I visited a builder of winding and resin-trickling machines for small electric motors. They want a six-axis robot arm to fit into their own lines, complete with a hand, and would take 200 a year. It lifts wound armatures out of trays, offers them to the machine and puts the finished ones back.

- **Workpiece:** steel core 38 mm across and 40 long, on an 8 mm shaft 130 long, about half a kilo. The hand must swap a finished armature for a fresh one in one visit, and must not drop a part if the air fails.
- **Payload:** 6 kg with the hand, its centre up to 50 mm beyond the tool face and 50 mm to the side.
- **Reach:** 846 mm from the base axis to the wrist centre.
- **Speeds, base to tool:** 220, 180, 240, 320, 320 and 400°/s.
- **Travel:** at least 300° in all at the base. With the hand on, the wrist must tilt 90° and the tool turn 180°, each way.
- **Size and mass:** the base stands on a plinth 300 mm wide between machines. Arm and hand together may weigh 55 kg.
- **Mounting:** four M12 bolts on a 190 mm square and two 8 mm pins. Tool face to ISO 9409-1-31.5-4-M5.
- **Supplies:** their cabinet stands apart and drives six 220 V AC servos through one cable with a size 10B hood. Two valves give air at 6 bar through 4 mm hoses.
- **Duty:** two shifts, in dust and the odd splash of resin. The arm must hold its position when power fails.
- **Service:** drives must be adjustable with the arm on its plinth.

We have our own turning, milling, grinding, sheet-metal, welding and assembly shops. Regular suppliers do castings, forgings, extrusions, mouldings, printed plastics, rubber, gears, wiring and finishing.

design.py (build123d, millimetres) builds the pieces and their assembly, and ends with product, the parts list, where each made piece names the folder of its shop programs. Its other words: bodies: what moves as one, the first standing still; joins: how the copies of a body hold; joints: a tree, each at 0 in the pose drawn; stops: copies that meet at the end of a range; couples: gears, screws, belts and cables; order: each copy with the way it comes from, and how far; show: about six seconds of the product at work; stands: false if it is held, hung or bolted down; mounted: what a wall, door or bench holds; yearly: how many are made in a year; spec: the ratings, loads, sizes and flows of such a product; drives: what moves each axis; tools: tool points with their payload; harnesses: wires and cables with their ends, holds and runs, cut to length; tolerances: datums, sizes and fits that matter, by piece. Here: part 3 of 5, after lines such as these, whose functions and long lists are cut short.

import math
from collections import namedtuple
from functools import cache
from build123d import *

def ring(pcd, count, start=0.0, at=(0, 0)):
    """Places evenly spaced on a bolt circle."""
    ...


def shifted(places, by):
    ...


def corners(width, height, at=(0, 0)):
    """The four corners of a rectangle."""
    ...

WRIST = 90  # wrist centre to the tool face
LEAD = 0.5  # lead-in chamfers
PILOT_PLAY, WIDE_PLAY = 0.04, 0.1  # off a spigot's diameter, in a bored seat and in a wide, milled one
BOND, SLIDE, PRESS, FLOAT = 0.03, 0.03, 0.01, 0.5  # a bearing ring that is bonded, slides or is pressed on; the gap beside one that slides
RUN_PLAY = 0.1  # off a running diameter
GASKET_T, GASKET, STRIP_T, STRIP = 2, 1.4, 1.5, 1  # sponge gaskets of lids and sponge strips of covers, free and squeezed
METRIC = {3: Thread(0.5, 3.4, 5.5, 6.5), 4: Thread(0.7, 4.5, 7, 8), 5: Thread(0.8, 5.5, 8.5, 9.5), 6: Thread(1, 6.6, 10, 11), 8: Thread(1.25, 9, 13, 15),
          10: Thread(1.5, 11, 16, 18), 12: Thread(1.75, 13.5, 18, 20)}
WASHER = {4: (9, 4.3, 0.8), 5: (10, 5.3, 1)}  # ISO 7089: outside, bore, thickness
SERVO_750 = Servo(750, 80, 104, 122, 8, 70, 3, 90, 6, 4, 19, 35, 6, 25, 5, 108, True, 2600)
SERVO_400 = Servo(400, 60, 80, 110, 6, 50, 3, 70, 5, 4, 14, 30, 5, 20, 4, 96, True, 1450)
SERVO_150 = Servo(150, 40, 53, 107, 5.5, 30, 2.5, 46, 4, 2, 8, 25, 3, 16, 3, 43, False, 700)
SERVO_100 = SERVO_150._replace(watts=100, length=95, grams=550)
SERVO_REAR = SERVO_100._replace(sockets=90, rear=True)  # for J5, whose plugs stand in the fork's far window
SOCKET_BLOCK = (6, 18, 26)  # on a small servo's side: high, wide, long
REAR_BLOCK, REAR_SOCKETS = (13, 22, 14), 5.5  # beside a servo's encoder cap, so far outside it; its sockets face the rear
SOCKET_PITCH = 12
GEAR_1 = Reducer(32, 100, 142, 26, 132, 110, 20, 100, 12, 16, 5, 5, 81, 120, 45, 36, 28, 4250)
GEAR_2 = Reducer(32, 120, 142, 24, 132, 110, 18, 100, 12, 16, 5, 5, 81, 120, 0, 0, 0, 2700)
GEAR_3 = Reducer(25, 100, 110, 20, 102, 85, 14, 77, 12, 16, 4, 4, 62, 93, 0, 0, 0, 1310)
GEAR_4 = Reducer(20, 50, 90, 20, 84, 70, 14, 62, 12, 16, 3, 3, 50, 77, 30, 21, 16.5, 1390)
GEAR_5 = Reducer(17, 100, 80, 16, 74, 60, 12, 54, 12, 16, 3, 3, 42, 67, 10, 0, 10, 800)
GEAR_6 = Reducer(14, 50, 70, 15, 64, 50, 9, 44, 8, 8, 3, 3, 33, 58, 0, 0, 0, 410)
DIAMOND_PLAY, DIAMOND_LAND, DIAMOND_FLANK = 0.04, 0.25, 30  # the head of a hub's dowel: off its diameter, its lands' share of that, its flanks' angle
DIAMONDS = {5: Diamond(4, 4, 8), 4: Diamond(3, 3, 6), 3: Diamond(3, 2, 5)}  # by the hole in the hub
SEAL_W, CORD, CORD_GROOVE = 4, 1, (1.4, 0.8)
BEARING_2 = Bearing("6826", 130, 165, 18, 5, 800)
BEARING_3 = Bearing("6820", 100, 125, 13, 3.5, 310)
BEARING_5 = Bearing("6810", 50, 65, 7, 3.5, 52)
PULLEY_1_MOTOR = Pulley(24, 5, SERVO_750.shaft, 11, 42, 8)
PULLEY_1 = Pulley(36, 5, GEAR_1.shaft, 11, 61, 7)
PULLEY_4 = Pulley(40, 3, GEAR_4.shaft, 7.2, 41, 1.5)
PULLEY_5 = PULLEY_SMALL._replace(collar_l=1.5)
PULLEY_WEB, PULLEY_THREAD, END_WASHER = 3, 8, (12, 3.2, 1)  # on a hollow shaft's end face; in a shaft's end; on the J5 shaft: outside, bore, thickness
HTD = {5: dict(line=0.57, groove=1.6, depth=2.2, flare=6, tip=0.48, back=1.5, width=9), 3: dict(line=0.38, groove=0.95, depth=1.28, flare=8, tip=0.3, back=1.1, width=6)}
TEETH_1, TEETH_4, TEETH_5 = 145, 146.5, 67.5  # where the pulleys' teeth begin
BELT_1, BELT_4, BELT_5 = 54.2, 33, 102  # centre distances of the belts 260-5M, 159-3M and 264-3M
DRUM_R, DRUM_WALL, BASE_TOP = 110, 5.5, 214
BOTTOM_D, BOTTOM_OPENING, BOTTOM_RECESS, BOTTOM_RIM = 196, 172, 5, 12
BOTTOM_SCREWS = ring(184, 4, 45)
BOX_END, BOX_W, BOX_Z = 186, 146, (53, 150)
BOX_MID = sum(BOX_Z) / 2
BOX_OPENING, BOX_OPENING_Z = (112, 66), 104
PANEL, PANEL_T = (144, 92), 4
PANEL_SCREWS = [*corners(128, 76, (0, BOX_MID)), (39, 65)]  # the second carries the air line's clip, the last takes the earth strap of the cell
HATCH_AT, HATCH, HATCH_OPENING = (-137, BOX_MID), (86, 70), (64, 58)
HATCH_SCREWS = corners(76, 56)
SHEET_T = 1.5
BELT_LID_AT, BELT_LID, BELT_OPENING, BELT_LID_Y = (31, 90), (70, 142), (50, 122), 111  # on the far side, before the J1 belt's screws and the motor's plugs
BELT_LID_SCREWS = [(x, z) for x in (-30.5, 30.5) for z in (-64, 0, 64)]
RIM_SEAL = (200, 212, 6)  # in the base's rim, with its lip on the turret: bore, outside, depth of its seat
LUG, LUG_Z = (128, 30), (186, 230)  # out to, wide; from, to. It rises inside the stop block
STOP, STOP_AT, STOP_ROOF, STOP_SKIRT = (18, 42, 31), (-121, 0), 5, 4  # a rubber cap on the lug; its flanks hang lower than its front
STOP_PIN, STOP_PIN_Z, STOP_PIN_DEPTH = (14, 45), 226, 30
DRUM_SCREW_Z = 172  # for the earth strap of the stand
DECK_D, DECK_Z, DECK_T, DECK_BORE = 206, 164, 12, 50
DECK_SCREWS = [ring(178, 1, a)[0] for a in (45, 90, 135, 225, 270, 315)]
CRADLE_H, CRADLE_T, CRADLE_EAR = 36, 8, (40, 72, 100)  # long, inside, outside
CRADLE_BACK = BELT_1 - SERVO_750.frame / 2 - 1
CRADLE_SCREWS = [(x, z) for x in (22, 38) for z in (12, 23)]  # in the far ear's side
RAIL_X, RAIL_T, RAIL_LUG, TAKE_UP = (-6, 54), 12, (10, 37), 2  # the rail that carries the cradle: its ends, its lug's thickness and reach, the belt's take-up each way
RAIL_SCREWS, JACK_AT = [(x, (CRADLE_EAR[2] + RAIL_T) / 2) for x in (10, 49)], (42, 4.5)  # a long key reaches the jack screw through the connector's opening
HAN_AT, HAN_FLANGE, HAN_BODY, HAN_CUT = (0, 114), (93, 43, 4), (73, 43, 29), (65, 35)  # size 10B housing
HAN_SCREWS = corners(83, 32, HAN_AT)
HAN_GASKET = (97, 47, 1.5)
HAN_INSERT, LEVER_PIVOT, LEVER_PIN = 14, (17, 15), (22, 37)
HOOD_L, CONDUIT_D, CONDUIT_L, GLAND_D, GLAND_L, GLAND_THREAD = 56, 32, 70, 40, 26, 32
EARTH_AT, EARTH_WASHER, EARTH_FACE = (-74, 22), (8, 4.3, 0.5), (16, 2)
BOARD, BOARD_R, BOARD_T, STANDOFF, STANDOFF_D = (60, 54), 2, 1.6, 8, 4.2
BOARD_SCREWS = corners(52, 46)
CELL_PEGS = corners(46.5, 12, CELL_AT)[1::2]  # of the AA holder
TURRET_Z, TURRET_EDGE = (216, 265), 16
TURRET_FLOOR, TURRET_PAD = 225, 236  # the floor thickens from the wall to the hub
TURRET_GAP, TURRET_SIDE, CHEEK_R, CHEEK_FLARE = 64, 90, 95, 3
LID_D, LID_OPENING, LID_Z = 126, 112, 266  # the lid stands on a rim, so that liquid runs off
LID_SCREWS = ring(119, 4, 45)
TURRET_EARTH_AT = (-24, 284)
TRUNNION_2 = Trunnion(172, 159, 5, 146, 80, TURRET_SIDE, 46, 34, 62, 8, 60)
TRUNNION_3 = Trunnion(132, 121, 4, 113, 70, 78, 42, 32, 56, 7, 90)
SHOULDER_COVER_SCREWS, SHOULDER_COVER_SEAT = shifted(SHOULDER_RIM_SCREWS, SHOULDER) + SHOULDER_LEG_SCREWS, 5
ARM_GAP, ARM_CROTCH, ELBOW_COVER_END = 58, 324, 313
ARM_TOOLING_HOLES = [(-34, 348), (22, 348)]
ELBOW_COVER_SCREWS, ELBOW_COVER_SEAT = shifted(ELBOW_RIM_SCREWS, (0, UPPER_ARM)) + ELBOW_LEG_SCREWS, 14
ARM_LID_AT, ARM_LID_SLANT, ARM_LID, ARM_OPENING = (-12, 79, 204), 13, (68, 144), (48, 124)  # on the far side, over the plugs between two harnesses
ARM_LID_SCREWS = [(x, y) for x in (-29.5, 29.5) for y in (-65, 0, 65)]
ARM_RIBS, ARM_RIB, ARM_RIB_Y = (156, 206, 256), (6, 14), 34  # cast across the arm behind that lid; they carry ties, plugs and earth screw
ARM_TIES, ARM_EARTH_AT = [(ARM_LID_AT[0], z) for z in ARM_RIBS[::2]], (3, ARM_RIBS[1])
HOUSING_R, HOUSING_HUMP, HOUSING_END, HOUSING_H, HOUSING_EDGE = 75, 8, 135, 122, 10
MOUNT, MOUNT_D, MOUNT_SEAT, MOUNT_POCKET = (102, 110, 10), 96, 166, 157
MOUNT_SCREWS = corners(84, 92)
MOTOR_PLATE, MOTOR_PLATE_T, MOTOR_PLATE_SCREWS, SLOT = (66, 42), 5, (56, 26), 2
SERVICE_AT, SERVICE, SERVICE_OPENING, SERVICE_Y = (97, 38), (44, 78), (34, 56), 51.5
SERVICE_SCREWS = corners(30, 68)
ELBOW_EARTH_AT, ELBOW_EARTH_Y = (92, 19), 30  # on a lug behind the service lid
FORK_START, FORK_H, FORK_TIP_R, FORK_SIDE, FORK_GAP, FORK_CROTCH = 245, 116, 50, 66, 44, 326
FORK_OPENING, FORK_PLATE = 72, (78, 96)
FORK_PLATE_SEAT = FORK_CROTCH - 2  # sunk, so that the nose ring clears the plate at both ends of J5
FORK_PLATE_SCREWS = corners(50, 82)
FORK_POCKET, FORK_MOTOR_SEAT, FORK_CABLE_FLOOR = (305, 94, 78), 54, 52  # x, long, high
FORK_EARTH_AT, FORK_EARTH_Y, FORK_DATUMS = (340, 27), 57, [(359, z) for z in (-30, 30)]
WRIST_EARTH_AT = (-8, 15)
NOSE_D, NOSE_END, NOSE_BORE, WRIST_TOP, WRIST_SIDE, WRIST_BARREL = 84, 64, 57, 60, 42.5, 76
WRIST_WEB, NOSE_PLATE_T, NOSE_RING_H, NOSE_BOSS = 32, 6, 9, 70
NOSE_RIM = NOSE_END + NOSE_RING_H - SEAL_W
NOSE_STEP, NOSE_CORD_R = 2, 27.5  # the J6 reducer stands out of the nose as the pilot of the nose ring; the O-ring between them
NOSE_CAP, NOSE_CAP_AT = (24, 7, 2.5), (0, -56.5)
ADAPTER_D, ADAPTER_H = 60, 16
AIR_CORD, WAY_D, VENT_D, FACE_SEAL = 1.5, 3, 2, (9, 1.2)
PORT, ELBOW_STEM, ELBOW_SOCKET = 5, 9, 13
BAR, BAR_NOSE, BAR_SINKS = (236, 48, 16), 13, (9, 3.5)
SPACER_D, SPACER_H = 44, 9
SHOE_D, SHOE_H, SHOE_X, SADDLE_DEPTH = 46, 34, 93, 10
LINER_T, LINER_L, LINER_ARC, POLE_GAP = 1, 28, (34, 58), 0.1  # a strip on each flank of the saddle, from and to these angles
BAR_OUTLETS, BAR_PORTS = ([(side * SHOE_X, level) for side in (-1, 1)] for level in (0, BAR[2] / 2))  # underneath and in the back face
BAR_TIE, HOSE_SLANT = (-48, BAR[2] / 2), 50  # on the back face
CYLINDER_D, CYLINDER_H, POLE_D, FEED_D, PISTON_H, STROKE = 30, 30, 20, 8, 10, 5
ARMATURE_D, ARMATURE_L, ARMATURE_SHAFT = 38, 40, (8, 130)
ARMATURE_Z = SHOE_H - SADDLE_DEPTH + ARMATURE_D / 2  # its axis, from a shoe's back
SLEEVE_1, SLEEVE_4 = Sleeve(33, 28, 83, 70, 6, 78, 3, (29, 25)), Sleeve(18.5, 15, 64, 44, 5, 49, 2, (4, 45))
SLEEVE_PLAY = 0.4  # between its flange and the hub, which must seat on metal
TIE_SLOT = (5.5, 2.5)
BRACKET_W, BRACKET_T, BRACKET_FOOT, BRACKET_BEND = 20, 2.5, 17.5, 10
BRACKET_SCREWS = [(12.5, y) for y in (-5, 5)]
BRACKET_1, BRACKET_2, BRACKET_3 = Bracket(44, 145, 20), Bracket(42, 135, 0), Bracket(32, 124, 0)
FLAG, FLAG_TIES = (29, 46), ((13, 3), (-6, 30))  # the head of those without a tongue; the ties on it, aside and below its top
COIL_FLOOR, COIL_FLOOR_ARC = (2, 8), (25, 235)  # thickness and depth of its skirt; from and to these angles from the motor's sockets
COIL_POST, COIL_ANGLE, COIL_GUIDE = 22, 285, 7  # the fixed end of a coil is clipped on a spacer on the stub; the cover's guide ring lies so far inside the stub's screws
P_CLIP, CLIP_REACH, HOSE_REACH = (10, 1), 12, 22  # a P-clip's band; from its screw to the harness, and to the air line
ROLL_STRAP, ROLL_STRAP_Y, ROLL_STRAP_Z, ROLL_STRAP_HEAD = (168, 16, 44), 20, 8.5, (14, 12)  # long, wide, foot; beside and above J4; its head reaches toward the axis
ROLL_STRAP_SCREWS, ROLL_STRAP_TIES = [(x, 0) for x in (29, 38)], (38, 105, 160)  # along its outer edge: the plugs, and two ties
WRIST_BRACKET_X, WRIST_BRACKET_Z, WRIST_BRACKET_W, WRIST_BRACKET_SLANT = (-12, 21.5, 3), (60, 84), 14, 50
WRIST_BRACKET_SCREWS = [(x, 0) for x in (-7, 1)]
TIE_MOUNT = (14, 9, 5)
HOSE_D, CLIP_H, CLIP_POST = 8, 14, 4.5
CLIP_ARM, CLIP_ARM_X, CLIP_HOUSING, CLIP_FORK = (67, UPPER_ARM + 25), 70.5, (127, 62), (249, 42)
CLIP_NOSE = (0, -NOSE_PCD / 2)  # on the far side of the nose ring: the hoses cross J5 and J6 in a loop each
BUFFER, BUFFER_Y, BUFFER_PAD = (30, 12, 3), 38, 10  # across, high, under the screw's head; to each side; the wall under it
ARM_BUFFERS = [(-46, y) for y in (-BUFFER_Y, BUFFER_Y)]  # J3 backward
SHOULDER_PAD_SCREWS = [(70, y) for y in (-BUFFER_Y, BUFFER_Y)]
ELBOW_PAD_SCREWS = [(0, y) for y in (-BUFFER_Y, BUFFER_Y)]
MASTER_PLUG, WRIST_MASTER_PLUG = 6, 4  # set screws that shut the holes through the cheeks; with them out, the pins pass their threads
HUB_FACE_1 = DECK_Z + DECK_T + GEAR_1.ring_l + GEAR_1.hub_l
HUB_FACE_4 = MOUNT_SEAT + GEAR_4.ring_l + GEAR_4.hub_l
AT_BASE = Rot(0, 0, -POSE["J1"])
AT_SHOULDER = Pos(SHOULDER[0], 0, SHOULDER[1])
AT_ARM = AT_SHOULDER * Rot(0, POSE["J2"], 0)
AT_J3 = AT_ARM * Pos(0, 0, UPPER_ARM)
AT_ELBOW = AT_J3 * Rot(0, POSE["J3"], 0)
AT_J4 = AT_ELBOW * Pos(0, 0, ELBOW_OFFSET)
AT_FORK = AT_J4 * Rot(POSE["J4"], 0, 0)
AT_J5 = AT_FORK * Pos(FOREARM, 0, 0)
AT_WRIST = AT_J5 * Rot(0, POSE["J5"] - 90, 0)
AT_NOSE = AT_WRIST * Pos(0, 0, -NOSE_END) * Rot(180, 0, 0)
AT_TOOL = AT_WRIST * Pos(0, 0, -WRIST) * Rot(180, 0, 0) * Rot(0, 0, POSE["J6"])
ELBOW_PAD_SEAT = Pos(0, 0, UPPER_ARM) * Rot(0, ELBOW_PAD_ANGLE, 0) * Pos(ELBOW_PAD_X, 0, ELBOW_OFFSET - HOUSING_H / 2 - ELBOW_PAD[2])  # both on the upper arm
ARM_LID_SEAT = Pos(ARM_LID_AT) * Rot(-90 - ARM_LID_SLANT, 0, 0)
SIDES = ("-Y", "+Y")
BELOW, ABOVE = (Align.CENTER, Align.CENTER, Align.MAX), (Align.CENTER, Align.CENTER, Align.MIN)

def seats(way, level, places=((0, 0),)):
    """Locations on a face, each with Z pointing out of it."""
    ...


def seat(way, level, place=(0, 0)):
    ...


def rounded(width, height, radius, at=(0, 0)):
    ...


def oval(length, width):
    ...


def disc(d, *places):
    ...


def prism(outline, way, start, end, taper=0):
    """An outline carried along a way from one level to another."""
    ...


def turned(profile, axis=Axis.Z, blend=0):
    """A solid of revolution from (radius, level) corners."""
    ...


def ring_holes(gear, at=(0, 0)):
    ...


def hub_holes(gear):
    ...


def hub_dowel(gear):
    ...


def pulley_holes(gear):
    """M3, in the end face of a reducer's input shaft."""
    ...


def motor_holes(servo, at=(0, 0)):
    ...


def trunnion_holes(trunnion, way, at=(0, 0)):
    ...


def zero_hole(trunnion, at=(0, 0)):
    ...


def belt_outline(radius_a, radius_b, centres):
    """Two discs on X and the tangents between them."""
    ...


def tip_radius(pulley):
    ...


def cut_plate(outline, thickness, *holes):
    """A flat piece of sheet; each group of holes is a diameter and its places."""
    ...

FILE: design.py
def make_connector_plate():
    with BuildSketch() as outline:
        add(rounded(*PANEL, 4, (0, BOX_MID)))
        add(rounded(*HAN_CUT, 2, HAN_AT), mode=Mode.SUBTRACT)
    return cut_plate(outline.sketch, PANEL_T, (METRIC[4].clear, PANEL_SCREWS), (4, HAN_SCREWS))


def make_hatch():
    return cut_plate(rounded(*HATCH, 5), SHEET_T, (METRIC[3].clear, HATCH_SCREWS), (STANDOFF_D, BOARD_SCREWS))


def make_turret_lid():
    return cut_plate(disc(LID_D), SHEET_T, (METRIC[3].clear, LID_SCREWS))


def make_service_lid():
    return cut_plate(rounded(*SERVICE, 5), SHEET_T, (METRIC[3].clear, SERVICE_SCREWS))


def make_fork_plate():
    return cut_plate(rounded(*FORK_PLATE, 5), SHEET_T, (METRIC[3].clear, FORK_PLATE_SCREWS))


def make_belt_lid():
    return cut_plate(rounded(*BELT_LID, 5), SHEET_T, (METRIC[3].clear, BELT_LID_SCREWS))


def make_arm_lid():
    return cut_plate(rounded(*ARM_LID, 5), SHEET_T, (METRIC[3].clear, ARM_LID_SCREWS))


def gasket(outline, opening, size=3, places=()):
    """Of closed-cell NBR sponge. Its holes hug the screws."""
    return cut_plate(outline - opening, GASKET_T, *[(size, places)] * bool(places))


def make_bottom_gasket():
    return gasket(disc(BOTTOM_D), disc(BOTTOM_OPENING), 3, BOTTOM_SCREWS)


def make_panel_gasket():
    return gasket(rounded(*PANEL, 4, (0, BOX_MID)), rounded(*BOX_OPENING, 4, (0, BOX_OPENING_Z)), 4, PANEL_SCREWS)


def make_hatch_gasket():
    return gasket(rounded(*HATCH, 5), rounded(*HATCH_OPENING, 4), 3, HATCH_SCREWS)


def make_belt_lid_gasket():
    return gasket(rounded(*BELT_LID, 5), rounded(*BELT_OPENING, 5), 3, BELT_LID_SCREWS)


def make_turret_gasket():
    return gasket(disc(LID_D), disc(LID_OPENING), 3, LID_SCREWS)


def make_arm_lid_gasket():
    return gasket(rounded(*ARM_LID, 5), rounded(*ARM_OPENING, 5), 3, ARM_LID_SCREWS)


def make_service_gasket():
    return gasket(rounded(*SERVICE, 5), rounded(*SERVICE_OPENING, 5), 3, SERVICE_SCREWS)


def make_collar_gasket():
    """It hugs the J4 mount's flange, and the collar presses it on the elbow housing."""
    return gasket(rounded(2 * TRUNNION_3.side, HOUSING_H - 2, HOUSING_EDGE), rounded(*MOUNT[:2], 12))


def make_fork_gasket():
    return gasket(rounded(*FORK_PLATE, 5), disc(FORK_OPENING), 3, FORK_PLATE_SCREWS)


def make_nose_cap():
    """Rubber, cut a little larger than its seat. It keeps dirt out of the J6 mastering hole."""
    return cut_plate(oval(*[size + 0.3 for size in NOSE_CAP[:2]]), NOSE_CAP[2])


def z_strap(bracket):
    """A Z of sheet with its foot on Z = 0. The harness lies on the wide bend and is tied to the tongue."""
    t, high = BRACKET_T, bracket.height
    with BuildPart() as strap:
        with BuildSketch(Plane.XZ) as section:
            Polygon((0, 0), (BRACKET_FOOT, 0), (BRACKET_FOOT, t), (t, t), (t, high), (-bracket.tongue, high), (-bracket.tongue, high - t), (0, high - t), align=None)
            for corner, radius in (((0, 0), 2 * t), ((t, high), BRACKET_BEND + t), ((t, t), t), ((0, high - t), BRACKET_BEND)):
                fillet(section.vertices().sort_by_distance(corner)[0], radius)
        extrude(amount=BRACKET_W / 2, both=True)
        with Locations(*BRACKET_SCREWS):
            Cylinder(METRIC[4].clear / 2, 4 * t, mode=Mode.SUBTRACT)
    return strap.part


def make_cable_bracket():
    return z_strap(BRACKET_1)


def l_strap(leg, wide, foot, places):
    """An angle of sheet with its foot on Z = 0. leg: its outline on Y and Z, from the end of the bend up."""
    t = BRACKET_T
    with BuildPart() as strap:
        with BuildSketch(Plane.XZ) as section:
            Polygon((0, 0), (foot, 0), (foot, t), (t, t), (t, 3 * t), (0, 3 * t), align=None)
            for corner, radius in (((0, 0), 2 * t), ((t, t), t)):
                fillet(section.vertices().sort_by_distance(corner)[0], radius)
        extrude(amount=wide / 2, both=True)
        add(prism(leg, "+X", 0, t))
        with Locations(*places):
            Cylinder(METRIC[4].clear / 2, 4 * t, mode=Mode.SUBTRACT)
    return strap.part


def flag_leg(bracket):
    """The coil is tied along the head's top edge, and again along its side, after a bend that lies flat on it."""
    (top_y, top_z), (side_y, side_z) = FLAG_TIES
    with BuildSketch() as leg:
        with Locations((0, 2 * BRACKET_T)):
            Rectangle(BRACKET_W, bracket.height - FLAG[1], align=(Align.CENTER, Align.MIN))
        add(rounded(*FLAG, 4, ((FLAG[0] - BRACKET_W) / 2, bracket.height - FLAG[1] / 2)))
        with Locations(Pos(top_y, bracket.height - top_z - 7), Pos(side_y + 7, bracket.height - side_z) * Rot(0, 0, 90)):
            SlotOverall(*TIE_SLOT, mode=Mode.SUBTRACT)
    return leg.sketch


def make_shoulder_bracket():
    return l_strap(flag_leg(BRACKET_2), BRACKET_W, BRACKET_FOOT, BRACKET_SCREWS)


def make_elbow_bracket():
    return l_strap(flag_leg(BRACKET_3), BRACKET_W, BRACKET_FOOT, BRACKET_SCREWS)


def roll_strap_leg():
    (long, wide, _), (head, reach) = ROLL_STRAP, ROLL_STRAP_HEAD
    with BuildSketch() as leg:
        with Locations((0, 2 * BRACKET_T)):
            Rectangle(wide, long - head, align=(Align.CENTER, Align.MIN))
        add(rounded(wide + reach, head, 3, (reach / 2, long - head / 2)))
        with Locations((wide / 2 + reach - 5, long - head / 2), *[(5 - wide / 2, z) for z in ROLL_STRAP_TIES]):
            SlotOverall(*TIE_SLOT, rotation=90, mode=Mode.SUBTRACT)
    return leg.sketch


def make_roll_strap():
    """It reaches back from the J4 mount over the J3 motor, so that the wires twist over the whole length of the elbow housing, and carries their plugs."""
    return l_strap(roll_strap_leg(), *ROLL_STRAP[1:], ROLL_STRAP_SCREWS)


def make_wrist_bracket():
    """The J6 leads are tied to its tongue, so that their plugs feel nothing of J5."""
    t, (toe, leg, tongue), (jog, tip) = SHEET_T, WRIST_BRACKET_X, WRIST_BRACKET_Z
    slant = math.radians(WRIST_BRACKET_SLANT)
    knee, mitre = jog + (leg - tongue) / math.tan(slant), t * math.tan(slant / 2)
    inner, outer = ((leg, t), (leg, jog), (tongue + t, knee + mitre)), ((leg + t, 0), (leg + t, jog + mitre), (tongue, knee))
    with BuildPart() as strap:
        with BuildSketch(Plane.XZ) as section:
            Polygon((toe, 0), *outer[:2], inner[2], (tongue + t, tip), (tongue, tip), outer[2], inner[1], inner[0], (toe, t), align=None)
            for bends, radius in ((inner, t), (outer, 2 * t)):
                fillet([section.vertices().sort_by_distance(corner)[0] for corner in bends], radius)
        extrude(amount=WRIST_BRACKET_W / 2, both=True)
        with Locations(*WRIST_BRACKET_SCREWS):
            Cylinder(METRIC[3].clear / 2, 4 * t, mode=Mode.SUBTRACT)
    return strap.part


def cable_sleeve(sleeve):
    """Keeps the harness off a reducer's fast hollow shaft. Z = 0 lies on the hub's face."""
    inside, outside, head = sleeve.bore / 2, sleeve.d / 2, sleeve.head / 2 - 0.15
    return turned([(inside + 0.7, -sleeve.length), (outside, -sleeve.length), (outside, SLEEVE_PLAY), (sleeve.flange / 2, SLEEVE_PLAY), (sleeve.flange / 2, sleeve.flange_t),
                   (head, sleeve.flange_t), (head, sleeve.head_l - LEAD), (head - LEAD, sleeve.head_l), (inside + LEAD, sleeve.head_l), (inside, sleeve.head_l - LEAD),
                   (inside, 3 - sleeve.length)])


def make_base_sleeve():
    aside, high = SLEEVE_1.post
    with BuildPart() as sleeve:
        add(cable_sleeve(SLEEVE_1))
        add(prism(rounded(14, 9, 2, (0, aside)), "+Z", SLEEVE_1.flange_t, high))
        fillet(sleeve.edges().group_by(Axis.Z)[-1], 1.5)
        add(prism(Pos(aside, high - 5) * oval(*TIE_SLOT), "+X", -10, 10), mode=Mode.SUBTRACT)
    return sleeve.part


def make_roll_sleeve():
    (aside, high), root = SLEEVE_4.post, SLEEVE_4.d / 2
    with BuildPart() as sleeve:
        add(cable_sleeve(SLEEVE_4))
        with BuildSketch(Plane.XZ):
            Polygon((-root, SLEEVE_4.flange_t), (-root, high - 12), (-aside, high - 4), (-aside, high + 4), (-root - 3, high + 4), (-2 * root, SLEEVE_4.flange_t), align=None)
            with Locations((-aside - 4, high - 0.5)):
                SlotOverall(*TIE_SLOT, rotation=90, mode=Mode.SUBTRACT)
        extrude(amount=5, both=True)
    return sleeve.part


def make_elbow_coil_floor():
    """It sits on the J3 encoder's cap, level with the stub's face, and keeps the coil out of the stub when it is wound tight. Z = 0 lies on the cap's end."""
    (thick, skirt), (start, end) = COIL_FLOOR, COIL_FLOOR_ARC
    cap, edge = cap_radius(SERVO_400) + 0.15, BEARING_3.bore / 2 - BEARING_3.stub_wall - 2
    with BuildPart() as floor:
        with BuildSketch(Plane.XZ.rotated((0, 0, start))) as section:
            Polygon((cap, -thick), (edge, -thick), (edge, 0), (cap + thick, 0), (cap + thick, skirt), (cap, skirt), align=None)
            fillet(section.vertices().sort_by_distance((edge, -thick))[0], 1)
        revolve(axis=Axis.Z, revolution_arc=end - start)
        Cylinder(cap, thick, align=BELOW)
    return floor.part


def make_encoder_board():
    return cut_plate(rounded(*BOARD, BOARD_R), BOARD_T, (3.2, BOARD_SCREWS), (2.6, CELL_PEGS))


# ---------------------------------------------------------------- Bought drives
def cap_radius(servo):
    return min(servo.frame / 2 - 1, 28)


def socket_mouth(servo, which):
    """On a servo: the middle of its power (0) or encoder (1) socket, with Z pointing out and X along the pins."""
    aside = (0.5 - which) * SOCKET_PITCH
    if servo.rear:
        return seat("-Z", servo.sockets, (cap_radius(servo) + REAR_SOCKETS, aside))
    return seat("+X", servo.frame / 2 + SOCKET_BLOCK[0], (0, aside - servo.sockets))


@cache
def servo_case(servo):
    """Flange on Z = 0, then stator, brake and encoder cap toward -Z."""
    cap, half = servo.length / 5.5, servo.frame / 2
    with BuildPart() as case:
        with BuildSketch():
            Rectangle(servo.frame, servo.frame)
            Circle(servo.corner / 2, mode=Mode.INTERSECT)
        extrude(amount=cap - servo.length)
        Cylinder(cap_radius(servo), servo.length, align=BELOW)
        chamfer(case.edges().sort_by(Axis.Z)[0], 2)
        Cylinder((servo.pilot - PILOT_PLAY) / 2, servo.pilot_h, align=ABOVE)
        chamfer(case.edges().sort_by(Axis.Z)[-1], LEAD)
        with BuildSketch(Plane.XY.offset(-servo.flange)):
            with PolarLocations(servo.pcd / 2 + 10, 4, 45):
                SlotCenterToCenter(20, METRIC[servo.screw].head + 0.6)
        extrude(amount=-servo.length, mode=Mode.SUBTRACT)
        with Locations(*motor_holes(servo)):
            Cylinder(METRIC[servo.screw].clear / 2, servo.flange, align=BELOW, mode=Mode.SUBTRACT)
        if servo.rear:
            with Locations((cap_radius(servo) + REAR_SOCKETS, 0, -servo.sockets)):
                Box(*REAR_BLOCK, align=ABOVE)
        else:
            with Locations((half + SOCKET_BLOCK[0] / 2, 0, -servo.sockets)):
                Box(*SOCKET_BLOCK)
        for which, mouth in enumerate(((10.3, 7.3, 11), (10.4, 4.6, 6))):
            with Locations(socket_mouth(servo, which)):
                Box(*mouth, mode=Mode.SUBTRACT)
        add(turned(rotor_outline(servo, RUN_PLAY / 2)), mode=Mode.SUBTRACT)
    return case.part


def rotor_outline(servo, play=0.0):
    shaft, magnets, front, back = servo.shaft / 2 + play, servo.frame / 4 + 8 * play, -2 * servo.flange + 2 * play, -servo.length / 2 - 2 * play
    return [(0, 8 - servo.length - play), (shaft, 8 - servo.length - play), (shaft, back), (magnets, back), (magnets, front), (shaft, front),
            (shaft, servo.shaft_l - LEAD), (shaft - LEAD, servo.shaft_l), (0, servo.shaft_l)]


def key_top(servo):
    return (servo.shaft + servo.key - 1) / 2


def shaft_key(servo, end, length):
    with Locations((0, key_top(servo) - servo.key / 2, end)):
        Box(servo.key, servo.key, length, align=BELOW)


@cache
def servo_rotor(servo):
    """Its shaft has a key on +Y, and a tapped end."""
    with BuildPart() as rotor:
        add(turned(rotor_outline(servo)))
        shaft_key(servo, servo.shaft_l - 2, servo.key_l)
        with Locations((0, 0, servo.shaft_l)):
            Cylinder(servo.end_screw / 2, 2.5 * servo.end_screw, align=BELOW, mode=Mode.SUBTRACT)
    return rotor.part


def spline_radius(gear):
    return gear.cam / 2 + 1


def cord_radii(gear):
    """Of the O-rings behind a reducer's ring and before its hub."""
    return (gear.cam - CORD) / 2, gear.hub_pcd / 2 - gear.screw


def dowel_depth(gear):
    return DIAMONDS[gear.dowel].head_l + 1


def cord_groove(radius, level):
    wide, deep = CORD_GROOVE
    add(turned(corners(wide, 2 * deep, (radius, level))), mode=Mode.SUBTRACT)


def reducer_ring(gear):
    """Outer race of the crossed roller bearing, with the hat-shaped flexspline. Its back lies on Z = 0."""
    edge, race, cup, end = (gear.ring_d - PILOT_PLAY) / 2, (gear.hub_d + PILOT_PLAY) / 2, (gear.cam + RUN_PLAY) / 2, gear.ring_l + gear.hub_l - 3.5
    inside = (gear.shaft + RUN_PLAY) / 2 if gear.shaft else cup - 4
    rollers = (0.3 * gear.ring_l - 0.05, 0.55 * gear.ring_l + 0.05)
    seal = [(race, gear.ring_l)] if gear is GEAR_6 else [(gear.seal / 2, gear.ring_l), (gear.seal / 2, gear.ring_l - SEAL_W), (race, gear.ring_l - SEAL_W)]
    with BuildPart() as outer:
        add(turned([(inside, 0), (edge - LEAD, 0), (edge, LEAD), (edge, gear.ring_l), *seal, (race, rollers[1]), (race + 1.5, rollers[1]), (race + 1.5, rollers[0]), (race, rollers[0]),
                    (race, 2), (cup + 0.8, 2), (cup + 0.8, end), (cup, end), (cup, 2), (inside, 2)]))
        with Locations(*ring_holes(gear)):
            Cylinder(METRIC[gear.screw].clear / 2, gear.ring_l, align=ABOVE, mode=Mode.SUBTRACT)
        if not gear.shaft:
            cord_groove(cord_radii(gear)[0], 0)
        if gear is GEAR_6:
            cord_groove(NOSE_CORD_R, gear.ring_l)
    return outer.part


def reducer_hub(gear):
    """Inner race with the circular spline."""
    edge, spline, face = (gear.hub_d - PILOT_PLAY) / 2, spline_radius(gear), gear.ring_l + gear.hub_l
    rollers = (0.3 * gear.ring_l, 0.55 * gear.ring_l)
    eye = (gear.shaft + RUN_PLAY) / 2
    lid = [(eye, face), (eye, face - 3), (spline, face - 3)] if gear.shaft else [(spline, face)]
    with BuildPart() as hub:
        add(turned([(spline, 2.3), (edge, 2.3), (edge, rollers[0]), (edge + 1.5, rollers[0]), (edge + 1.5, rollers[1]), (edge, rollers[1]), (edge, face - LEAD), (edge - LEAD, face), *lid]))
        with Locations(*seats("+Z", face, hub_holes(gear))):
            Cylinder(gear.screw / 2, 2.5 * gear.screw, align=BELOW, mode=Mode.SUBTRACT)
        with Locations(*seats("+Z", face, hub_dowel(gear))):
            Cylinder(gear.dowel / 2, dowel_depth(gear), align=BELOW, mode=Mode.SUBTRACT)
        if not gear.shaft:
            cord_groove(cord_radii(gear)[1], face)
    return hub.part


def wave_generator(gear, servo=None, wall=0):
    """With a shaft of its own, or bored for the shaft of a servo that stands behind a wall."""
    cam, face = gear.cam / 2, gear.ring_l + gear.hub_l
    low, high = gear.ring_l - 2, face - 4
    with BuildPart() as generator:
        if servo:
            tip, boss = servo.shaft_l - wall, servo.shaft / 2 + 6
            add(turned([(0, 1), (boss, 1), (boss, low), (cam, low), (cam, max(high, tip + 2.2)), (cam - 6, max(high, tip + 2.2)), (cam - 6, tip + 2), (0, tip + 2)]))
            with BuildSketch():
                Circle(servo.shaft / 2)
                with Locations((0, servo.shaft / 2)):
                    Rectangle(servo.key, servo.key - 0.4)
            extrude(amount=tip, mode=Mode.SUBTRACT)
            Cylinder(METRIC[servo.end_screw].clear / 2, face, align=ABOVE, mode=Mode.SUBTRACT)
        else:
            inside, shaft, shoulder = gear.hollow / 2, gear.shaft / 2, FORK_SIDE - TEETH_5
            end = shaft if gear.hollow else PULLEY_5.bore / 2
            step = [] if gear.hollow else [(end, shoulder), (shaft, shoulder)]
            add(turned([(inside, -gear.tail), (end - LEAD, -gear.tail), (end, LEAD - gear.tail), *step, (shaft, 2.1), (shaft + 2, 2.1), (shaft + 2, low), (cam, low), (cam, high),
                        (shaft + 2, high), (shaft + 2, face - 3.1), (shaft, face - 3.1), (shaft, face - 1), (inside, face - 1)]))
            if not gear.hollow:
                shaft_key(SERVO_100, shoulder, gear.tail + shoulder - LEAD)
            with Locations(*seats("-Z", gear.tail, pulley_holes(gear))):
                Cylinder(1.5, PULLEY_THREAD, align=BELOW, mode=Mode.SUBTRACT)
    return generator.part


def lip_seal(gear):
    lip, edge = (gear.hub_d - PILOT_PLAY) / 2, gear.seal / 2
    return turned([(lip, 1), (lip + 0.8, 0.4), (lip + 1.6, SEAL_W - 1), (edge - 1, SEAL_W - 1), (edge - 1, 0), (edge, 0), (edge, SEAL_W), (lip + 0.6, SEAL_W), (lip, 2)])


def rim_seal():
    """Its lip leans outward against the turret's underside, which lies on Z = 0."""
    inside, outside, gap = RIM_SEAL[0] / 2, RIM_SEAL[1] / 2, TURRET_Z[0] - BASE_TOP
    return turned([(inside, -gap - RIM_SEAL[2]), (outside, -gap - RIM_SEAL[2]), (outside, -gap), (inside + 2, -gap), (outside, -0.4), (outside, 0), (outside - 1, 0), (inside, -gap)])


def o_ring(radius, thickness=CORD):
    with BuildPart() as cord:
        Torus(radius, thickness / 2)
    return cord.part


def bearing_ring(bearing, outer):
    """A deep groove ball bearing's inner ring with its groove, or its outer ring with the seals and the row of balls that runs in that groove."""
    section = (bearing.outside - bearing.bore) / 2
    parting, ball, play = bearing.bore / 2 + section / 3, section / 4, RUN_PLAY / 2
    low, high = (parting + play, bearing.outside / 2) if outer else (bearing.bore / 2, parting)
    with BuildPart() as race:
        with BuildSketch(Plane.XZ):
            with Locations((low, 0)):
                Rectangle(high - low, bearing.width, align=(Align.MIN, Align.MIN))
            with Locations((bearing.bore / 2 + section / 2, bearing.width / 2)):
                Circle(ball if outer else ball + play, mode=Mode.ADD if outer else Mode.SUBTRACT)
        revolve(axis=Axis.Z)
        chamfer(race.edges().filter_by(GeomType.CIRCLE).filter_by(lambda edge: abs(edge.radius - (high if outer else low)) < 0.01), LEAD)
    return race.part


def toothed_belt(driven, driver, centres):
    """Its back, lying on the tips of two pulleys on X; its teeth are not drawn."""
    tooth = HTD[driven.pitch]
    radii = [tip_radius(p) + 0.02 for p in (driven, driver)]
    with BuildPart() as belt:
        with BuildSketch(Plane.XY.offset((driven.width - tooth["width"]) / 2)):
            add(belt_outline(*[r + tooth["back"] for r in radii], centres))
            add(belt_outline(*radii, centres), mode=Mode.SUBTRACT)
        extrude(amount=tooth["width"])
    return belt.part


# ---------------------------------------------------------------- Bought fittings and fasteners
@cache
def screw(standard, size, length):
    head, key = METRIC[size].head / 2, {3: 2.5, 4: 3, 5: 4, 6: 5, 8: 6, 10: 8, 12: 10}[size]
    shank = [(0, -length), (0.38 * size, -length), (size / 2, 0.12 * size - length), (size / 2, 0)]
    if standard == "ISO4017":
        return turned([*shank, (0, 0)]) + hexagon(2 * head, 0, 2 * size / 3)
    top, key, crest = {
        "ISO4762": (size, key, [(head, 0), (head, 0.9 * size), (0.9 * head, size)]),
        "ISO7380": (0.55 * size, key - 0.5, [(0.95 * size, 0), (0.95 * size, 0.08 * size), (0.8 * size, 0.32 * size), (0.45 * size, 0.55 * size)]),
        "ISO4026": (0, size / 2, []),
    }[standard]
    with BuildPart() as bolt:
        add(turned([*shank, *crest, (0, top)]))
        with BuildSketch(Plane.XY.offset(top)):
            RegularPolygon(key / 2, 6, major_radius=False)
        extrude(amount=-0.4 * size, mode=Mode.SUBTRACT)
    return bolt.part


@cache
def dowel(d, length):
    return turned([(0, 0), (0.4 * d, 0), (d / 2, d / 10), (d / 2, length - d / 10), (0.4 * d, length), (0, length)])


@cache
def diamond_pin(d):
    """Its round shank stands on its shoulder, at Z = 0. The head bears only on two lands, on Y, and leaves its hole free along X."""
    head_l, shank, shank_l = DIAMONDS[d]
    loose, tight, land, slope = (d - DIAMOND_PLAY) / 2, (shank + PRESS) / 2, DIAMOND_LAND * d / 2, math.tan(math.radians(DIAMOND_FLANK))
    apex = math.sqrt(loose**2 - land**2) + land / slope
    with BuildPart() as pin:
        add(turned([(0, -head_l), (loose - LEAD, -head_l), (loose, LEAD - head_l), (loose, 0), (tight, 0), (tight, shank_l - LEAD), (tight - LEAD, shank_l), (0, shank_l)]))
        with BuildSketch():
            Circle(d)
            Polygon((apex * slope, 0), (0, apex), (-apex * slope, 0), (0, -apex), align=None, mode=Mode.SUBTRACT)
        extrude(amount=-head_l, mode=Mode.SUBTRACT)
    return pin.part


def tube(outside, inside, low, high):
    return turned([(inside / 2, low), (outside / 2, low), (outside / 2, high), (inside / 2, high)])


def hexagon(flats, low, high):
    with BuildSketch() as outline:
        RegularPolygon(flats / 2, 6, major_radius=False)
    return prism(outline.sketch, "+Z", low, high)


def coil_spacer():
    with BuildPart() as spacer:
        add(hexagon(METRIC[4].head, 0, COIL_POST))
        Cylinder(2, 6, align=BELOW)
        with Locations((0, 0, COIL_POST)):
            Cylinder(2, 10, align=BELOW, mode=Mode.SUBTRACT)
    return spacer.part


def clip_eye(d, reach):
    return reach, 0, d / 2 + P_CLIP[1]


def p_clip(d, reach):
    """Its two leaves lie on Z = 0 under an M4 screw; its eye runs along Y."""
    wide, band = P_CLIP
    with BuildPart() as clip:
        add(prism(rounded(reach + wide / 2, wide, 1, ((reach - wide / 2) / 2, 0)), "+Z", 0, 2 * band))
        with Locations(Pos(clip_eye(d, reach)) * Rot(90, 0, 0)):
            Cylinder(d / 2 + 0.9 * band, wide)
            Cylinder(d / 2, wide, mode=Mode.SUBTRACT)
        Cylinder(METRIC[4].clear / 2, wide, mode=Mode.SUBTRACT)
    return clip.part


def blanking_plug():
    return turned([(0, -6), (METRIC[6].clear / 2 - LEAD, -6), (METRIC[6].clear / 2 + 0.15, -5), (METRIC[6].clear / 2 + 0.15, 0), (5, 0), (5, 1), (0, 1)])


def buffer():
    (wide, high, web), hole = BUFFER, METRIC[4].clear / 2
    return turned([(hole, 0), (wide / 2, 0), (wide / 2, high - LEAD), (wide / 2 - LEAD, high), (METRIC[4].sink / 2, high), (METRIC[4].sink / 2, web), (hole, web)])

def tie_mount():
    long, wide, high = TIE_MOUNT
    with BuildPart() as mount:
        Box(long, wide, high, align=ABOVE)
        with Locations((0, 0, 2)):
            Cylinder(METRIC[3].sink / 2, high, align=ABOVE, mode=Mode.SUBTRACT)
            Box(4, wide, 1.5, align=ABOVE, mode=Mode.SUBTRACT)
        Cylinder(METRIC[3].clear / 2, high, align=ABOVE, mode=Mode.SUBTRACT)
    return mount.part


def hose_clip():
    """A brass eye along X on an M3 post."""
    with BuildPart() as clip:
        Cylinder(1.5, CLIP_POST, align=BELOW)
        with BuildSketch():
            RegularPolygon(2.75, 6, major_radius=False, rotation=30)
        extrude(amount=CLIP_H)
        with BuildSketch(Plane.YZ):
            with Locations((0, CLIP_H)):
                RegularPolygon(HOSE_D / 2 + 2, 6, major_radius=False)
        extrude(amount=6, both=True)
        with Locations((0, 0, CLIP_H)):
            Cylinder(HOSE_D / 2, 12, rotation=(0, 90, 0), mode=Mode.SUBTRACT)
    return clip.part


def connector_housing():
    """Flange on Z = 0, with the insert behind it."""
    with BuildPart() as housing:
        add(prism(rounded(*HAN_FLANGE[:2], 5), "+Z", 0, HAN_FLANGE[2]))
        add(prism(rounded(HAN_BODY[0], HAN_BODY[1] - 1, 4), "+Z", 0, HAN_BODY[2]))
        add(prism(rounded(HAN_CUT[0] - 1, HAN_CUT[1] - 1, 3), "-Z", 0, HAN_INSERT))
        with Locations(*shifted(HAN_SCREWS, (0, -HAN_AT[1]))):
            Cylinder(METRIC[4].clear / 2, 10, mode=Mode.SUBTRACT)
        with Locations(*[(side * LEVER_PIVOT[0], 0, LEVER_PIVOT[1]) for side in (-1, 1)]):
            Cylinder(2.5, HAN_BODY[1] + 7, rotation=(90, 0, 0))
    return housing.part


def connector_gasket():
    return cut_plate(rounded(*HAN_GASKET[:2], 7, HAN_AT) - rounded(*HAN_CUT, 2, HAN_AT), HAN_GASKET[2], (METRIC[4].clear, HAN_SCREWS))


def connector_hood():
    wide, high, start = HAN_BODY
    with BuildPart() as hood:
        with BuildSketch(Plane.XZ):
            half = [(wide / 2, start), (wide / 2, start + 16), (GLAND_D / 2 + 5, start + HOOD_L)]
            Polygon(*half, *[(-x, z) for x, z in half[::-1]], align=None)
        extrude(amount=high / 2, both=True)
        fillet([e for e in hood.edges() if e.center().Z > start + 1], 3)
        with Locations(*[(side * LEVER_PIN[0], 0, LEVER_PIN[1]) for side in (-1, 1)]):
            Cylinder(2.5, high + 7, rotation=(90, 0, 0))
        with Locations((0, 0, start)):
            Box(GLAND_D + 4, high - 6, HOOD_L - 10, align=ABOVE, mode=Mode.SUBTRACT)
            Cylinder(GLAND_THREAD / 2, HOOD_L, align=ABOVE, mode=Mode.SUBTRACT)
    return hood.part


def connector_lever():
    half = HAN_BODY[1] / 2 + 0.3
    with BuildPart() as lever:
        with BuildSketch(Plane.XZ) as cheek:
            Polygon((8, 11), (26, 8), (33, 21), (42, 25), (44, 42), (33, 40), (26, 45), (13, 42), (16, 28), align=None)
            fillet(cheek.vertices(), 3)
            with Locations(*shifted((LEVER_PIVOT, LEVER_PIN), (-10, 0))):
                SlotCenterToCenter(20, 5.1, mode=Mode.SUBTRACT)
        extrude(amount=half + 2, both=True)
        Box(HAN_BODY[0] + 6, 2 * half, 100, mode=Mode.SUBTRACT)
    return lever.part


def conduit():
    """The gland on the hood, with the first length of the corrugated conduit to the cabinet."""
    nut, rib, thread = GLAND_D / 2, CONDUIT_D / 2, GLAND_THREAD / 2
    ribs = [p for z in range(GLAND_L, GLAND_L + CONDUIT_L, 5) for p in ((rib - 2, z), (rib - 2, z + 1.5), (rib, z + 2), (rib, z + 4.5))]
    return turned([(thread - 3, -9), (thread, -9), (thread, 0), (nut, 0), (nut, 8), (nut - 2, 9), (nut - 2, 11), (nut, 12), (nut - 1, GLAND_L), *ribs,
                   (rib - 2, GLAND_L + CONDUIT_L), (thread - 3, GLAND_L + CONDUIT_L)])


def magnet_cylinder():
    """Its pole lies in the shoe's saddle. A spring inside holds the magnet on the pole, so the part stays when the air fails.
    Air on the M5 port passes down the feed tube, gets under the magnet and lifts it off; the spring's room is vented."""
    inside, feed, floor, pole = CYLINDER_D / 2 - 2, FEED_D / 2, CYLINDER_H - 1, SPACER_H + SHOE_H - SADDLE_DEPTH - POLE_GAP
    stop = floor - PISTON_H - STROKE
    with BuildPart() as cylinder:
        add(turned([(PORT / 2, 0), (CYLINDER_D / 2, 0), (CYLINDER_D / 2, CYLINDER_H - LEAD), (CYLINDER_D / 2 - LEAD, CYLINDER_H), (POLE_D / 2, CYLINDER_H), (POLE_D / 2, pole), (0, pole),
                    (0, floor), (inside, floor), (inside, 3), (feed + 2, 3), (feed + 2, stop), (feed, stop), (feed, floor - 2), (WAY_D / 2, floor - 2), (WAY_D / 2, PORT), (PORT / 2, PORT)]))
        with Locations(seat("+X", inside - 1, (0, SPACER_H / 2))):
            Cylinder(VENT_D / 2, 4, align=ABOVE, mode=Mode.SUBTRACT)
    return cylinder.part


def magnet_piston():
    inside, edge, face = (FEED_D + RUN_PLAY) / 2, (CYLINDER_D - 4 - RUN_PLAY) / 2, CYLINDER_H - 1
    return turned([(inside, face - PISTON_H), (edge, face - PISTON_H), (edge, face), (inside + 4, face), (inside + 4, face - 1.5), (inside, face - 1.5)])


def air_elbow():
    """A swivel elbow with a sealing ring, M5 to a 4 mm hose, which leaves toward +X."""
    with BuildPart() as elbow:
        Cylinder(PORT / 2, PORT, align=BELOW)
        with BuildSketch():
            RegularPolygon(4.5, 6, major_radius=False)
        extrude(amount=3)
        Cylinder(4.3, ELBOW_STEM + 4.5, align=ABOVE)
        with Locations(Pos(0, 0, ELBOW_STEM) * Rot(0, 90, 0)):
            Cylinder(4, ELBOW_SOCKET, align=ABOVE)
            Cylinder(1.25, ELBOW_SOCKET, align=ABOVE, mode=Mode.SUBTRACT)
        with Locations((0, 0, ELBOW_STEM + 1)):
            Cylinder(1, ELBOW_STEM + 1 + PORT, align=BELOW, mode=Mode.SUBTRACT)
    return elbow.part


def armature_core():
    shaft, end, core = ARMATURE_SHAFT[0] / 2, ARMATURE_SHAFT[1] / 2, ARMATURE_L / 2
    return turned([(0, -end), (shaft, -end), (shaft, -core), (ARMATURE_D / 2, -core), (ARMATURE_D / 2, core), (shaft, core), (shaft, end), (0, end)])


def armature_winding():
    with BuildPart() as winding:
        add(tube(ARMATURE_D - 5, ARMATURE_SHAFT[0], ARMATURE_L / 2, ARMATURE_L / 2 + 14))
        fillet(winding.edges().filter_by(GeomType.CIRCLE).group_by(SortBy.RADIUS)[-1].sort_by(Axis.Z)[-1], 8)
    return winding.part


# ---------------------------------------------------------------- Where the drives and fittings sit
FLIP = Rot(180, 0, 0)
AT_DECK = AT_BASE * Pos(0, 0, DECK_Z)
AT_CRADLE = AT_DECK * Pos(0, 0, -CRADLE_H)
AT_MOUNT = AT_J4 * seat("+X", HOUSING_END)
AT_STRAP = AT_J4 * Plane((HOUSING_END, ROLL_STRAP_Y, ROLL_STRAP_Z), (0, 0, -1), (-1, 0, 0)).location
AT_PANEL = AT_BASE * Plane((-BOX_END - GASKET, 0, 0), (0, -1, 0), (-1, 0, 0)).location
AT_HAN = AT_PANEL * Pos(*HAN_AT, PANEL_T + HAN_GASKET[2])
AT_HATCH = AT_BASE * seat("+Y", -BOX_W / 2, HATCH_AT)
AT_BOARD = AT_HATCH * Pos(0, 0, STANDOFF)
AT_BOTTOM = AT_BASE * seat("-Z", GASKET - BOTTOM_RECESS)
AT_BELT_LID = AT_BASE * seat("+Y", BELT_LID_Y + GASKET, BELT_LID_AT)
AT_TURRET_LID = Pos(0, 0, LID_Z + GASKET)
AT_ARM_LID = AT_ARM * ARM_LID_SEAT * Pos(0, 0, GASKET)
AT_SERVICE = AT_ELBOW * seat("+Y", SERVICE_Y + GASKET, SERVICE_AT)
AT_FORK_PLATE = AT_FORK * seat("+X", FORK_PLATE_SEAT + GASKET)
UNDER = Pos(0, 0, -GASKET_T)  # from a lid to its gasket
AT_STOP = seat("+X", DRUM_R - 1 - STOP_PIN_DEPTH, (0, STOP_PIN_Z))
AT_BUFFERS = [AT_ARM * at for at in seats("+Z", ARM_CROTCH, ARM_BUFFERS)]
AT_PADS = [Pos(0, 0, TURRET_Z[1]) * Rot(0, 0, turn) for turn in (0, 180)]
AT_ELBOW_PAD = AT_ARM * ELBOW_PAD_SEAT
AT_BLANKS = [AT_ARM * at for way in SIDES for at in seats(way, -ARM_GAP, ARM_TOOLING_HOLES)]
AT_EARTHS = {
    "base": AT_DECK * seat("-Z", 0, EARTH_AT),
    "turret": seat("+Y", TURRET_SIDE, TURRET_EARTH_AT),
    "upper arm": AT_ARM * seat("+Y", ARM_RIB_Y - EARTH_FACE[1], ARM_EARTH_AT),
    "elbow": AT_ELBOW * seat("+Y", ELBOW_EARTH_Y, ELBOW_EARTH_AT),
    "fork": AT_FORK * seat("+Y", FORK_EARTH_Y, FORK_EARTH_AT),
    "wrist": AT_WRIST * seat("+Y", -WRIST_WEB, WRIST_EARTH_AT),
}
AT_BAR = AT_TOOL * Pos(0, 0, ADAPTER_H)
AT_PORTS = [AT_BAR * at * Rot(0, 0, turn) for at, turn in zip(seats("-Y", BAR[1] / 2, BAR_PORTS), (HOSE_SLANT, 180 - HOSE_SLANT))]
AT_HOSE_ENDS = [at * Pos(0, 0, ELBOW_STEM) * Rot(0, 90, 0) * Pos(0, 0, ELBOW_SOCKET) for at in AT_PORTS]
AT_MAGNETS = [AT_BAR * Rot(0, 0, turn) * Pos(-SHOE_X, 0, BAR[2]) for turn in (0, 180)]
AT_SHOES = [at * Pos(0, 0, SPACER_H) for at in AT_MAGNETS]
AT_LINERS = [at * Pos(0, 0, ARMATURE_Z) * Rot(0, 0, turn) * Rot(0, -LINER_ARC[0], 0) * Pos(0, 0, -ARMATURE_D / 2 - LINER_T) for at in AT_SHOES for turn in (0, 180)]
AT_ARMATURE = AT_SHOES[1] * Pos(0, 0, ARMATURE_Z) * Rot(90, 0, 0)
GEARS = {1: GEAR_1, 2: GEAR_2, 3: GEAR_3, 4: GEAR_4, 5: GEAR_5, 6: GEAR_6}
SERVOS = {1: SERVO_750, 2: SERVO_750, 3: SERVO_400, 4: SERVO_150, 5: SERVO_REAR, 6: SERVO_100}
WALLS = {2: TRUNNION_2.gear - TRUNNION_2.motor, 3: TRUNNION_3.gear - TRUNNION_3.motor, 6: NOSE_PLATE_T}
AT_RING = {
    1: AT_DECK * Pos(0, 0, DECK_T),
    2: AT_ARM * seat("-Y", TRUNNION_2.gear),
    3: AT_ELBOW * seat("-Y", TRUNNION_3.gear),
    4: AT_J4 * seat("+X", MOUNT_SEAT),
    5: AT_J5 * seat("+Y", -FORK_SIDE),
    6: AT_WRIST * seat("-Z", NOSE_END - GEAR_6.ring_l),
}
AT_HUB = {
    1: Pos(0, 0, DECK_Z + DECK_T),
    2: AT_SHOULDER * seat("-Y", TRUNNION_2.gear),
    3: AT_J3 * seat("-Y", TRUNNION_3.gear),
    4: AT_FORK * seat("+X", MOUNT_SEAT),
    5: AT_WRIST * seat("+Y", -FORK_SIDE),
    6: AT_TOOL * Pos(0, 0, NOSE_END - GEAR_6.ring_l - WRIST),
}
AT_PLATE = {4: AT_MOUNT * Pos(0, BELT_4, -MOTOR_PLATE_T), 5: AT_J5 * seat("-Y", FORK_MOTOR_SEAT + MOTOR_PLATE_T, (-BELT_5, 0)) * Rot(0, 0, 90) * FLIP}
AT_SERVO = {
    1: AT_CRADLE * Pos(BELT_1, 0, 0) * Rot(0, 0, 90),
    2: AT_ARM * seat("-Y", TRUNNION_2.motor) * Rot(0, 0, 180),
    3: AT_ELBOW * seat("-Y", TRUNNION_3.motor) * Rot(0, 0, 90),
    4: AT_PLATE[4],
    5: AT_J5 * seat("-Y", FORK_MOTOR_SEAT, (-BELT_5, 0)) * Rot(0, 0, 180),
    6: AT_RING[6] * Pos(0, 0, -NOSE_PLATE_T) * Rot(0, 0, -90),
}
AT_BELT = {1: AT_BASE * Pos(0, 0, TEETH_1), 4: AT_J4 * seat("+X", TEETH_4) * Rot(0, 0, 90), 5: AT_J5 * seat("-Y", TEETH_5) * Rot(0, 0, 180)}
AT_DRIVEN = {
    1: AT_BELT[1] * Pos(0, 0, PULLEY_1.width) * FLIP,
    4: AT_BELT[4] * Pos(0, 0, PULLEY_4.width) * FLIP * Rot(0, 0, 90),
    5: AT_BELT[5] * Pos(0, 0, PULLEY_5.width) * Rot(0, 180, 0),
}
AT_DRIVER = {1: AT_BELT[1] * Pos(BELT_1, 0, 0) * Rot(0, 0, 90), 4: AT_BELT[4] * Pos(BELT_4, 0, 0) * Rot(0, 0, -90), 5: AT_BELT[5] * Pos(BELT_5, 0, 0)}
AT_BRACKET = {
    1: AT_DECK * Rot(0, 180, 0) * Pos(BRACKET_1.at, 0, 0),
    2: AT_ARM * seat("+Y", -TRUNNION_2.motor) * Rot(0, 0, -90) * Pos(BRACKET_2.at, 0, 0),
    3: AT_ELBOW * seat("+Y", -TRUNNION_3.motor) * Pos(BRACKET_3.at, 0, 0),
    5: AT_WRIST * seat("+Y", -WRIST_WEB),
}
AT_BEARING = {
    2: AT_ARM * seat("+Y", TRUNNION_2.side - BEARING_2.width),
    3: AT_ELBOW * seat("+Y", TRUNNION_3.side - BEARING_3.width),
    5: AT_WRIST * seat("+Y", WRIST_SIDE - BEARING_5.width),
}
AT_SLEEVE = {1: Pos(0, 0, HUB_FACE_1), 4: AT_FORK * seat("+X", HUB_FACE_4)}
AT_COIL = {n: frame * seat("+Y", trunnion.face, ring(trunnion.pcd, 1, COIL_ANGLE)[0]) * Rot(0, 0, 180 - COIL_ANGLE) for n, frame, trunnion in ((2, AT_SHOULDER, TRUNNION_2), (3, AT_J3, TRUNNION_3))}
AT_COIL_CLIP = {n: at * Pos(0, 0, COIL_POST) for n, at in AT_COIL.items()}
AT_AIR_CLIP = AT_PANEL * Pos(*PANEL_SCREWS[1], PANEL_T) * Rot(0, 0, 190)
AT_TIES = [
    *[AT_ARM * at * Rot(0, 0, -90) for at in seats("+Y", ARM_RIB_Y, ARM_TIES)],
    AT_BAR * seat("-Y", BAR[1] / 2, BAR_TIE) * Rot(0, 0, 180 - HOSE_SLANT),
]
AT_CLIPS = [
    AT_ARM * seat("-X", CLIP_ARM_X, CLIP_ARM) * Rot(0, 0, -90),
    AT_ELBOW * seat("+Y", TRUNNION_3.side, CLIP_HOUSING) * Rot(0, 0, 15),
    AT_FORK * seat("+Y", FORK_SIDE, CLIP_FORK) * Rot(0, 0, -40),
    AT_NOSE * seat("+Z", NOSE_RIM - NOSE_END, CLIP_NOSE) * Rot(0, 0, 205),
]


def on(frame, way, level, places=((0, 0),)):
    return [frame * at for at in seats(way, level, places)]


def both_sides(frame, level, places, ways=SIDES):
    return [at for way in ways for at in on(frame, way, level, places)]


def hub_face(n):
    return GEARS[n].ring_l + GEARS[n].hub_l


def set_screws(n, pulley, length):
    """One stands on the motor's shaft, one on its key."""
    return [AT_DRIVER[n] * seat(way, tip + length, (0, -pulley.collar_l / 2)) for way, tip in (("+X", pulley.bore / 2), ("+Y", key_top(SERVOS[n])))]


def pulley_screws(n):
    return on(AT_RING[n], "-Z", GEARS[n].tail + PULLEY_WEB, pulley_holes(GEARS[n]))


def bracket_screws(n):
    return on(AT_BRACKET[n], "+Z", BRACKET_T, BRACKET_SCREWS)


def raised(frames, level):
    return [at * Pos(0, 0, level) for at in frames]


def shaft_screw(n):
    return on(AT_SERVO[n], "+Z", SERVOS[n].shaft_l + 2)


def cheek_screws(frame, trunnion, way):
    return on(frame, way, trunnion.face - trunnion.screw - 0.2, trunnion_holes(trunnion, way))


def ring_screws(n):
    return on(AT_RING[n], "+Z", GEARS[n].ring_l, ring_holes(GEARS[n]))


def hub_screws(n, grip):
    return on(AT_HUB[n], "+Z", hub_face(n) + grip, hub_holes(GEARS[n]))


def motor_screws(n):
    return on(AT_SERVO[n], "-Z", SERVOS[n].flange, motor_holes(SERVOS[n]))


def earth_screw(link):
    return "Earth screw" if link == "base" else f"{link.capitalize()} earth screw"


CAP, BUTTON, GRUB, HEX = "ISO4762", "ISO7380", "ISO4026", "ISO4017"
# All go in with medium thread locker, but the earth screws, which have lock washers, and the plugs, which have thread sealant.
# name: body, standard, size, length, places
SCREWS = {
    "J1 ring screw": ("base", CAP, 5, 35, ring_screws(1)),
    "J1 motor screw": ("base", CAP, 6, 16, motor_screws(1)),
    "J1 motor set screw": ("J1 rotor", GRUB, 4, 8, set_screws(1, PULLEY_1_MOTOR, 8)),
    "J1 pulley screw": ("J1 input", CAP, 3, 10, pulley_screws(1)),
    "Rail screw": ("base", CAP, 5, 45, on(AT_CRADLE, "-Z", 0, RAIL_SCREWS)),
    "Cradle screw": ("base", CAP, 5, 25, on(AT_CRADLE, "+Y", CRADLE_EAR[2] / 2 + RAIL_T + WASHER[5][2], CRADLE_SCREWS)),
    "Jack screw": ("base", CAP, 4, 25, on(AT_CRADLE, "-X", 25 - CRADLE_BACK, [JACK_AT])),
    "Deck screw": ("base", CAP, 6, 25, on(AT_DECK, "+Z", DECK_T + 2, DECK_SCREWS)),
    "Base bracket screw": ("base", CAP, 4, 10, bracket_screws(1)),
    **{earth_screw(link): (link, CAP, 4, length, on(at, "+Z", EARTH_WASHER[2])) for (link, at), length in zip(AT_EARTHS.items(), (10, 10, 10, 8, 8, 6))},
    "Stop block screw": ("base", BUTTON, 5, 10, on(AT_BASE, "+Z", LUG_Z[1] + STOP_ROOF / 2, [STOP_AT])),
    "Drum screw": ("base", BUTTON, 4, 6, on(AT_BASE, "-Y", DRUM_R, [(0, DRUM_SCREW_Z)])),
    "Bottom screw": ("base", BUTTON, 3, 8, on(AT_BOTTOM, "+Z", SHEET_T, BOTTOM_SCREWS)),
    "Belt lid screw": ("base", BUTTON, 3, 8, on(AT_BELT_LID, "+Z", SHEET_T, BELT_LID_SCREWS)),
    "Connector plate screw": ("base", BUTTON, 4, 12, on(AT_PANEL, "+Z", PANEL_T, PANEL_SCREWS[:1] + PANEL_SCREWS[2:])),
    "Air clip screw": ("base", BUTTON, 4, 16, on(AT_AIR_CLIP, "+Z", 2 * P_CLIP[1])),
    "Connector screw": ("base", BUTTON, 4, 10, on(AT_PANEL, "+Z", PANEL_T + HAN_GASKET[2] + HAN_FLANGE[2], HAN_SCREWS)),
    "Hatch screw": ("base", BUTTON, 3, 8, on(AT_HATCH, "-Z", 0, HATCH_SCREWS)),
    "Board screw": ("base", BUTTON, 3, 6, on(AT_BOARD, "+Z", BOARD_T, BOARD_SCREWS)),
    "J1 hub screw": ("turret", CAP, 5, 25, hub_screws(1, TURRET_PAD - HUB_FACE_1)),
    "Shoulder pad screw": ("turret", BUTTON, 4, 10, [at for pad in AT_PADS for at in on(pad, "+Z", BUFFER[2], SHOULDER_PAD_SCREWS)]),
    "Turret lid screw": ("turret", HEX, 3, 8, on(AT_TURRET_LID, "+Z", SHEET_T, LID_SCREWS)),  # a spanner reaches them under the upper arm
    "Shoulder clip screw": ("turret", BUTTON, 4, 8, on(AT_COIL_CLIP[2], "+Z", 2 * P_CLIP[1])),
    "Shoulder flange screw": ("turret", CAP, 5, 12, cheek_screws(AT_SHOULDER, TRUNNION_2, "-Y")),
    "Shoulder stub screw": ("turret", CAP, 5, 12, cheek_screws(AT_SHOULDER, TRUNNION_2, "+Y")),
    "J2 hub screw": ("turret", CAP, 5, 16, hub_screws(2, TRUNNION_2.cap)),
    "Shoulder mastering plug": ("turret", GRUB, MASTER_PLUG, MASTER_PLUG, on(AT_SHOULDER, "-Y", TRUNNION_2.face, [zero_hole(TRUNNION_2)])),
    "Shoulder cover screw": ("turret", CAP, 4, 12, both_sides(Location(), TURRET_SIDE + SHOULDER_COVER_SEAT, SHOULDER_COVER_SCREWS)),
    "J2 ring screw": ("upper arm", CAP, 5, 35, ring_screws(2)),
    "J2 motor screw": ("upper arm", CAP, 6, 18, motor_screws(2)),
    "J2 shaft screw": ("J2 rotor", CAP, 5, 12, shaft_screw(2)),
    "Shoulder bracket screw": ("upper arm", CAP, 4, 10, bracket_screws(2)),
    "Arm tie screw": ("upper arm", BUTTON, 3, 8, raised(AT_TIES[:2], 2)),
    "Arm buffer screw": ("upper arm", BUTTON, 4, 10, raised(AT_BUFFERS, BUFFER[2])),
    "Elbow pad screw": ("upper arm", BUTTON, 4, 10, on(AT_ELBOW_PAD, "+Z", BUFFER[2], ELBOW_PAD_SCREWS)),
    "Arm lid screw": ("upper arm", BUTTON, 3, 8, on(AT_ARM_LID, "+Z", SHEET_T, ARM_LID_SCREWS)),
    "Elbow clip screw": ("upper arm", BUTTON, 4, 8, on(AT_COIL_CLIP[3], "+Z", 2 * P_CLIP[1])),
    "Elbow flange screw": ("upper arm", CAP, 4, 10, cheek_screws(AT_J3, TRUNNION_3, "-Y")),
    "Elbow stub screw": ("upper arm", CAP, 4, 10, cheek_screws(AT_J3, TRUNNION_3, "+Y")),
    "J3 hub screw": ("upper arm", CAP, 4, 16, hub_screws(3, TRUNNION_3.cap)),
    "Elbow mastering plug": ("upper arm", GRUB, MASTER_PLUG, MASTER_PLUG, on(AT_J3, "-Y", TRUNNION_3.face, [zero_hole(TRUNNION_3)])),
    "Elbow cover screw": ("upper arm", CAP, 3, 20, both_sides(AT_ARM, TRUNNION_3.face + ELBOW_COVER_SEAT, ELBOW_COVER_SCREWS)),
    "J3 ring screw": ("elbow", CAP, 4, 30, ring_screws(3)),
    "J3 motor screw": ("elbow", CAP, 5, 14, motor_screws(3)),
    "J3 shaft screw": ("J3 rotor", CAP, 4, 10, shaft_screw(3)),
    "Elbow bracket screw": ("elbow", CAP, 4, 10, bracket_screws(3)),
    "Service lid screw": ("elbow", BUTTON, 3, 8, on(AT_SERVICE, "+Z", SHEET_T, SERVICE_SCREWS)),
    "Mount screw": ("elbow", CAP, 5, 20, on(AT_MOUNT, "+Z", MOUNT[2], MOUNT_SCREWS)),
    "Roll strap screw": ("elbow", CAP, 4, 10, on(AT_STRAP, "+Z", BRACKET_T, ROLL_STRAP_SCREWS)),
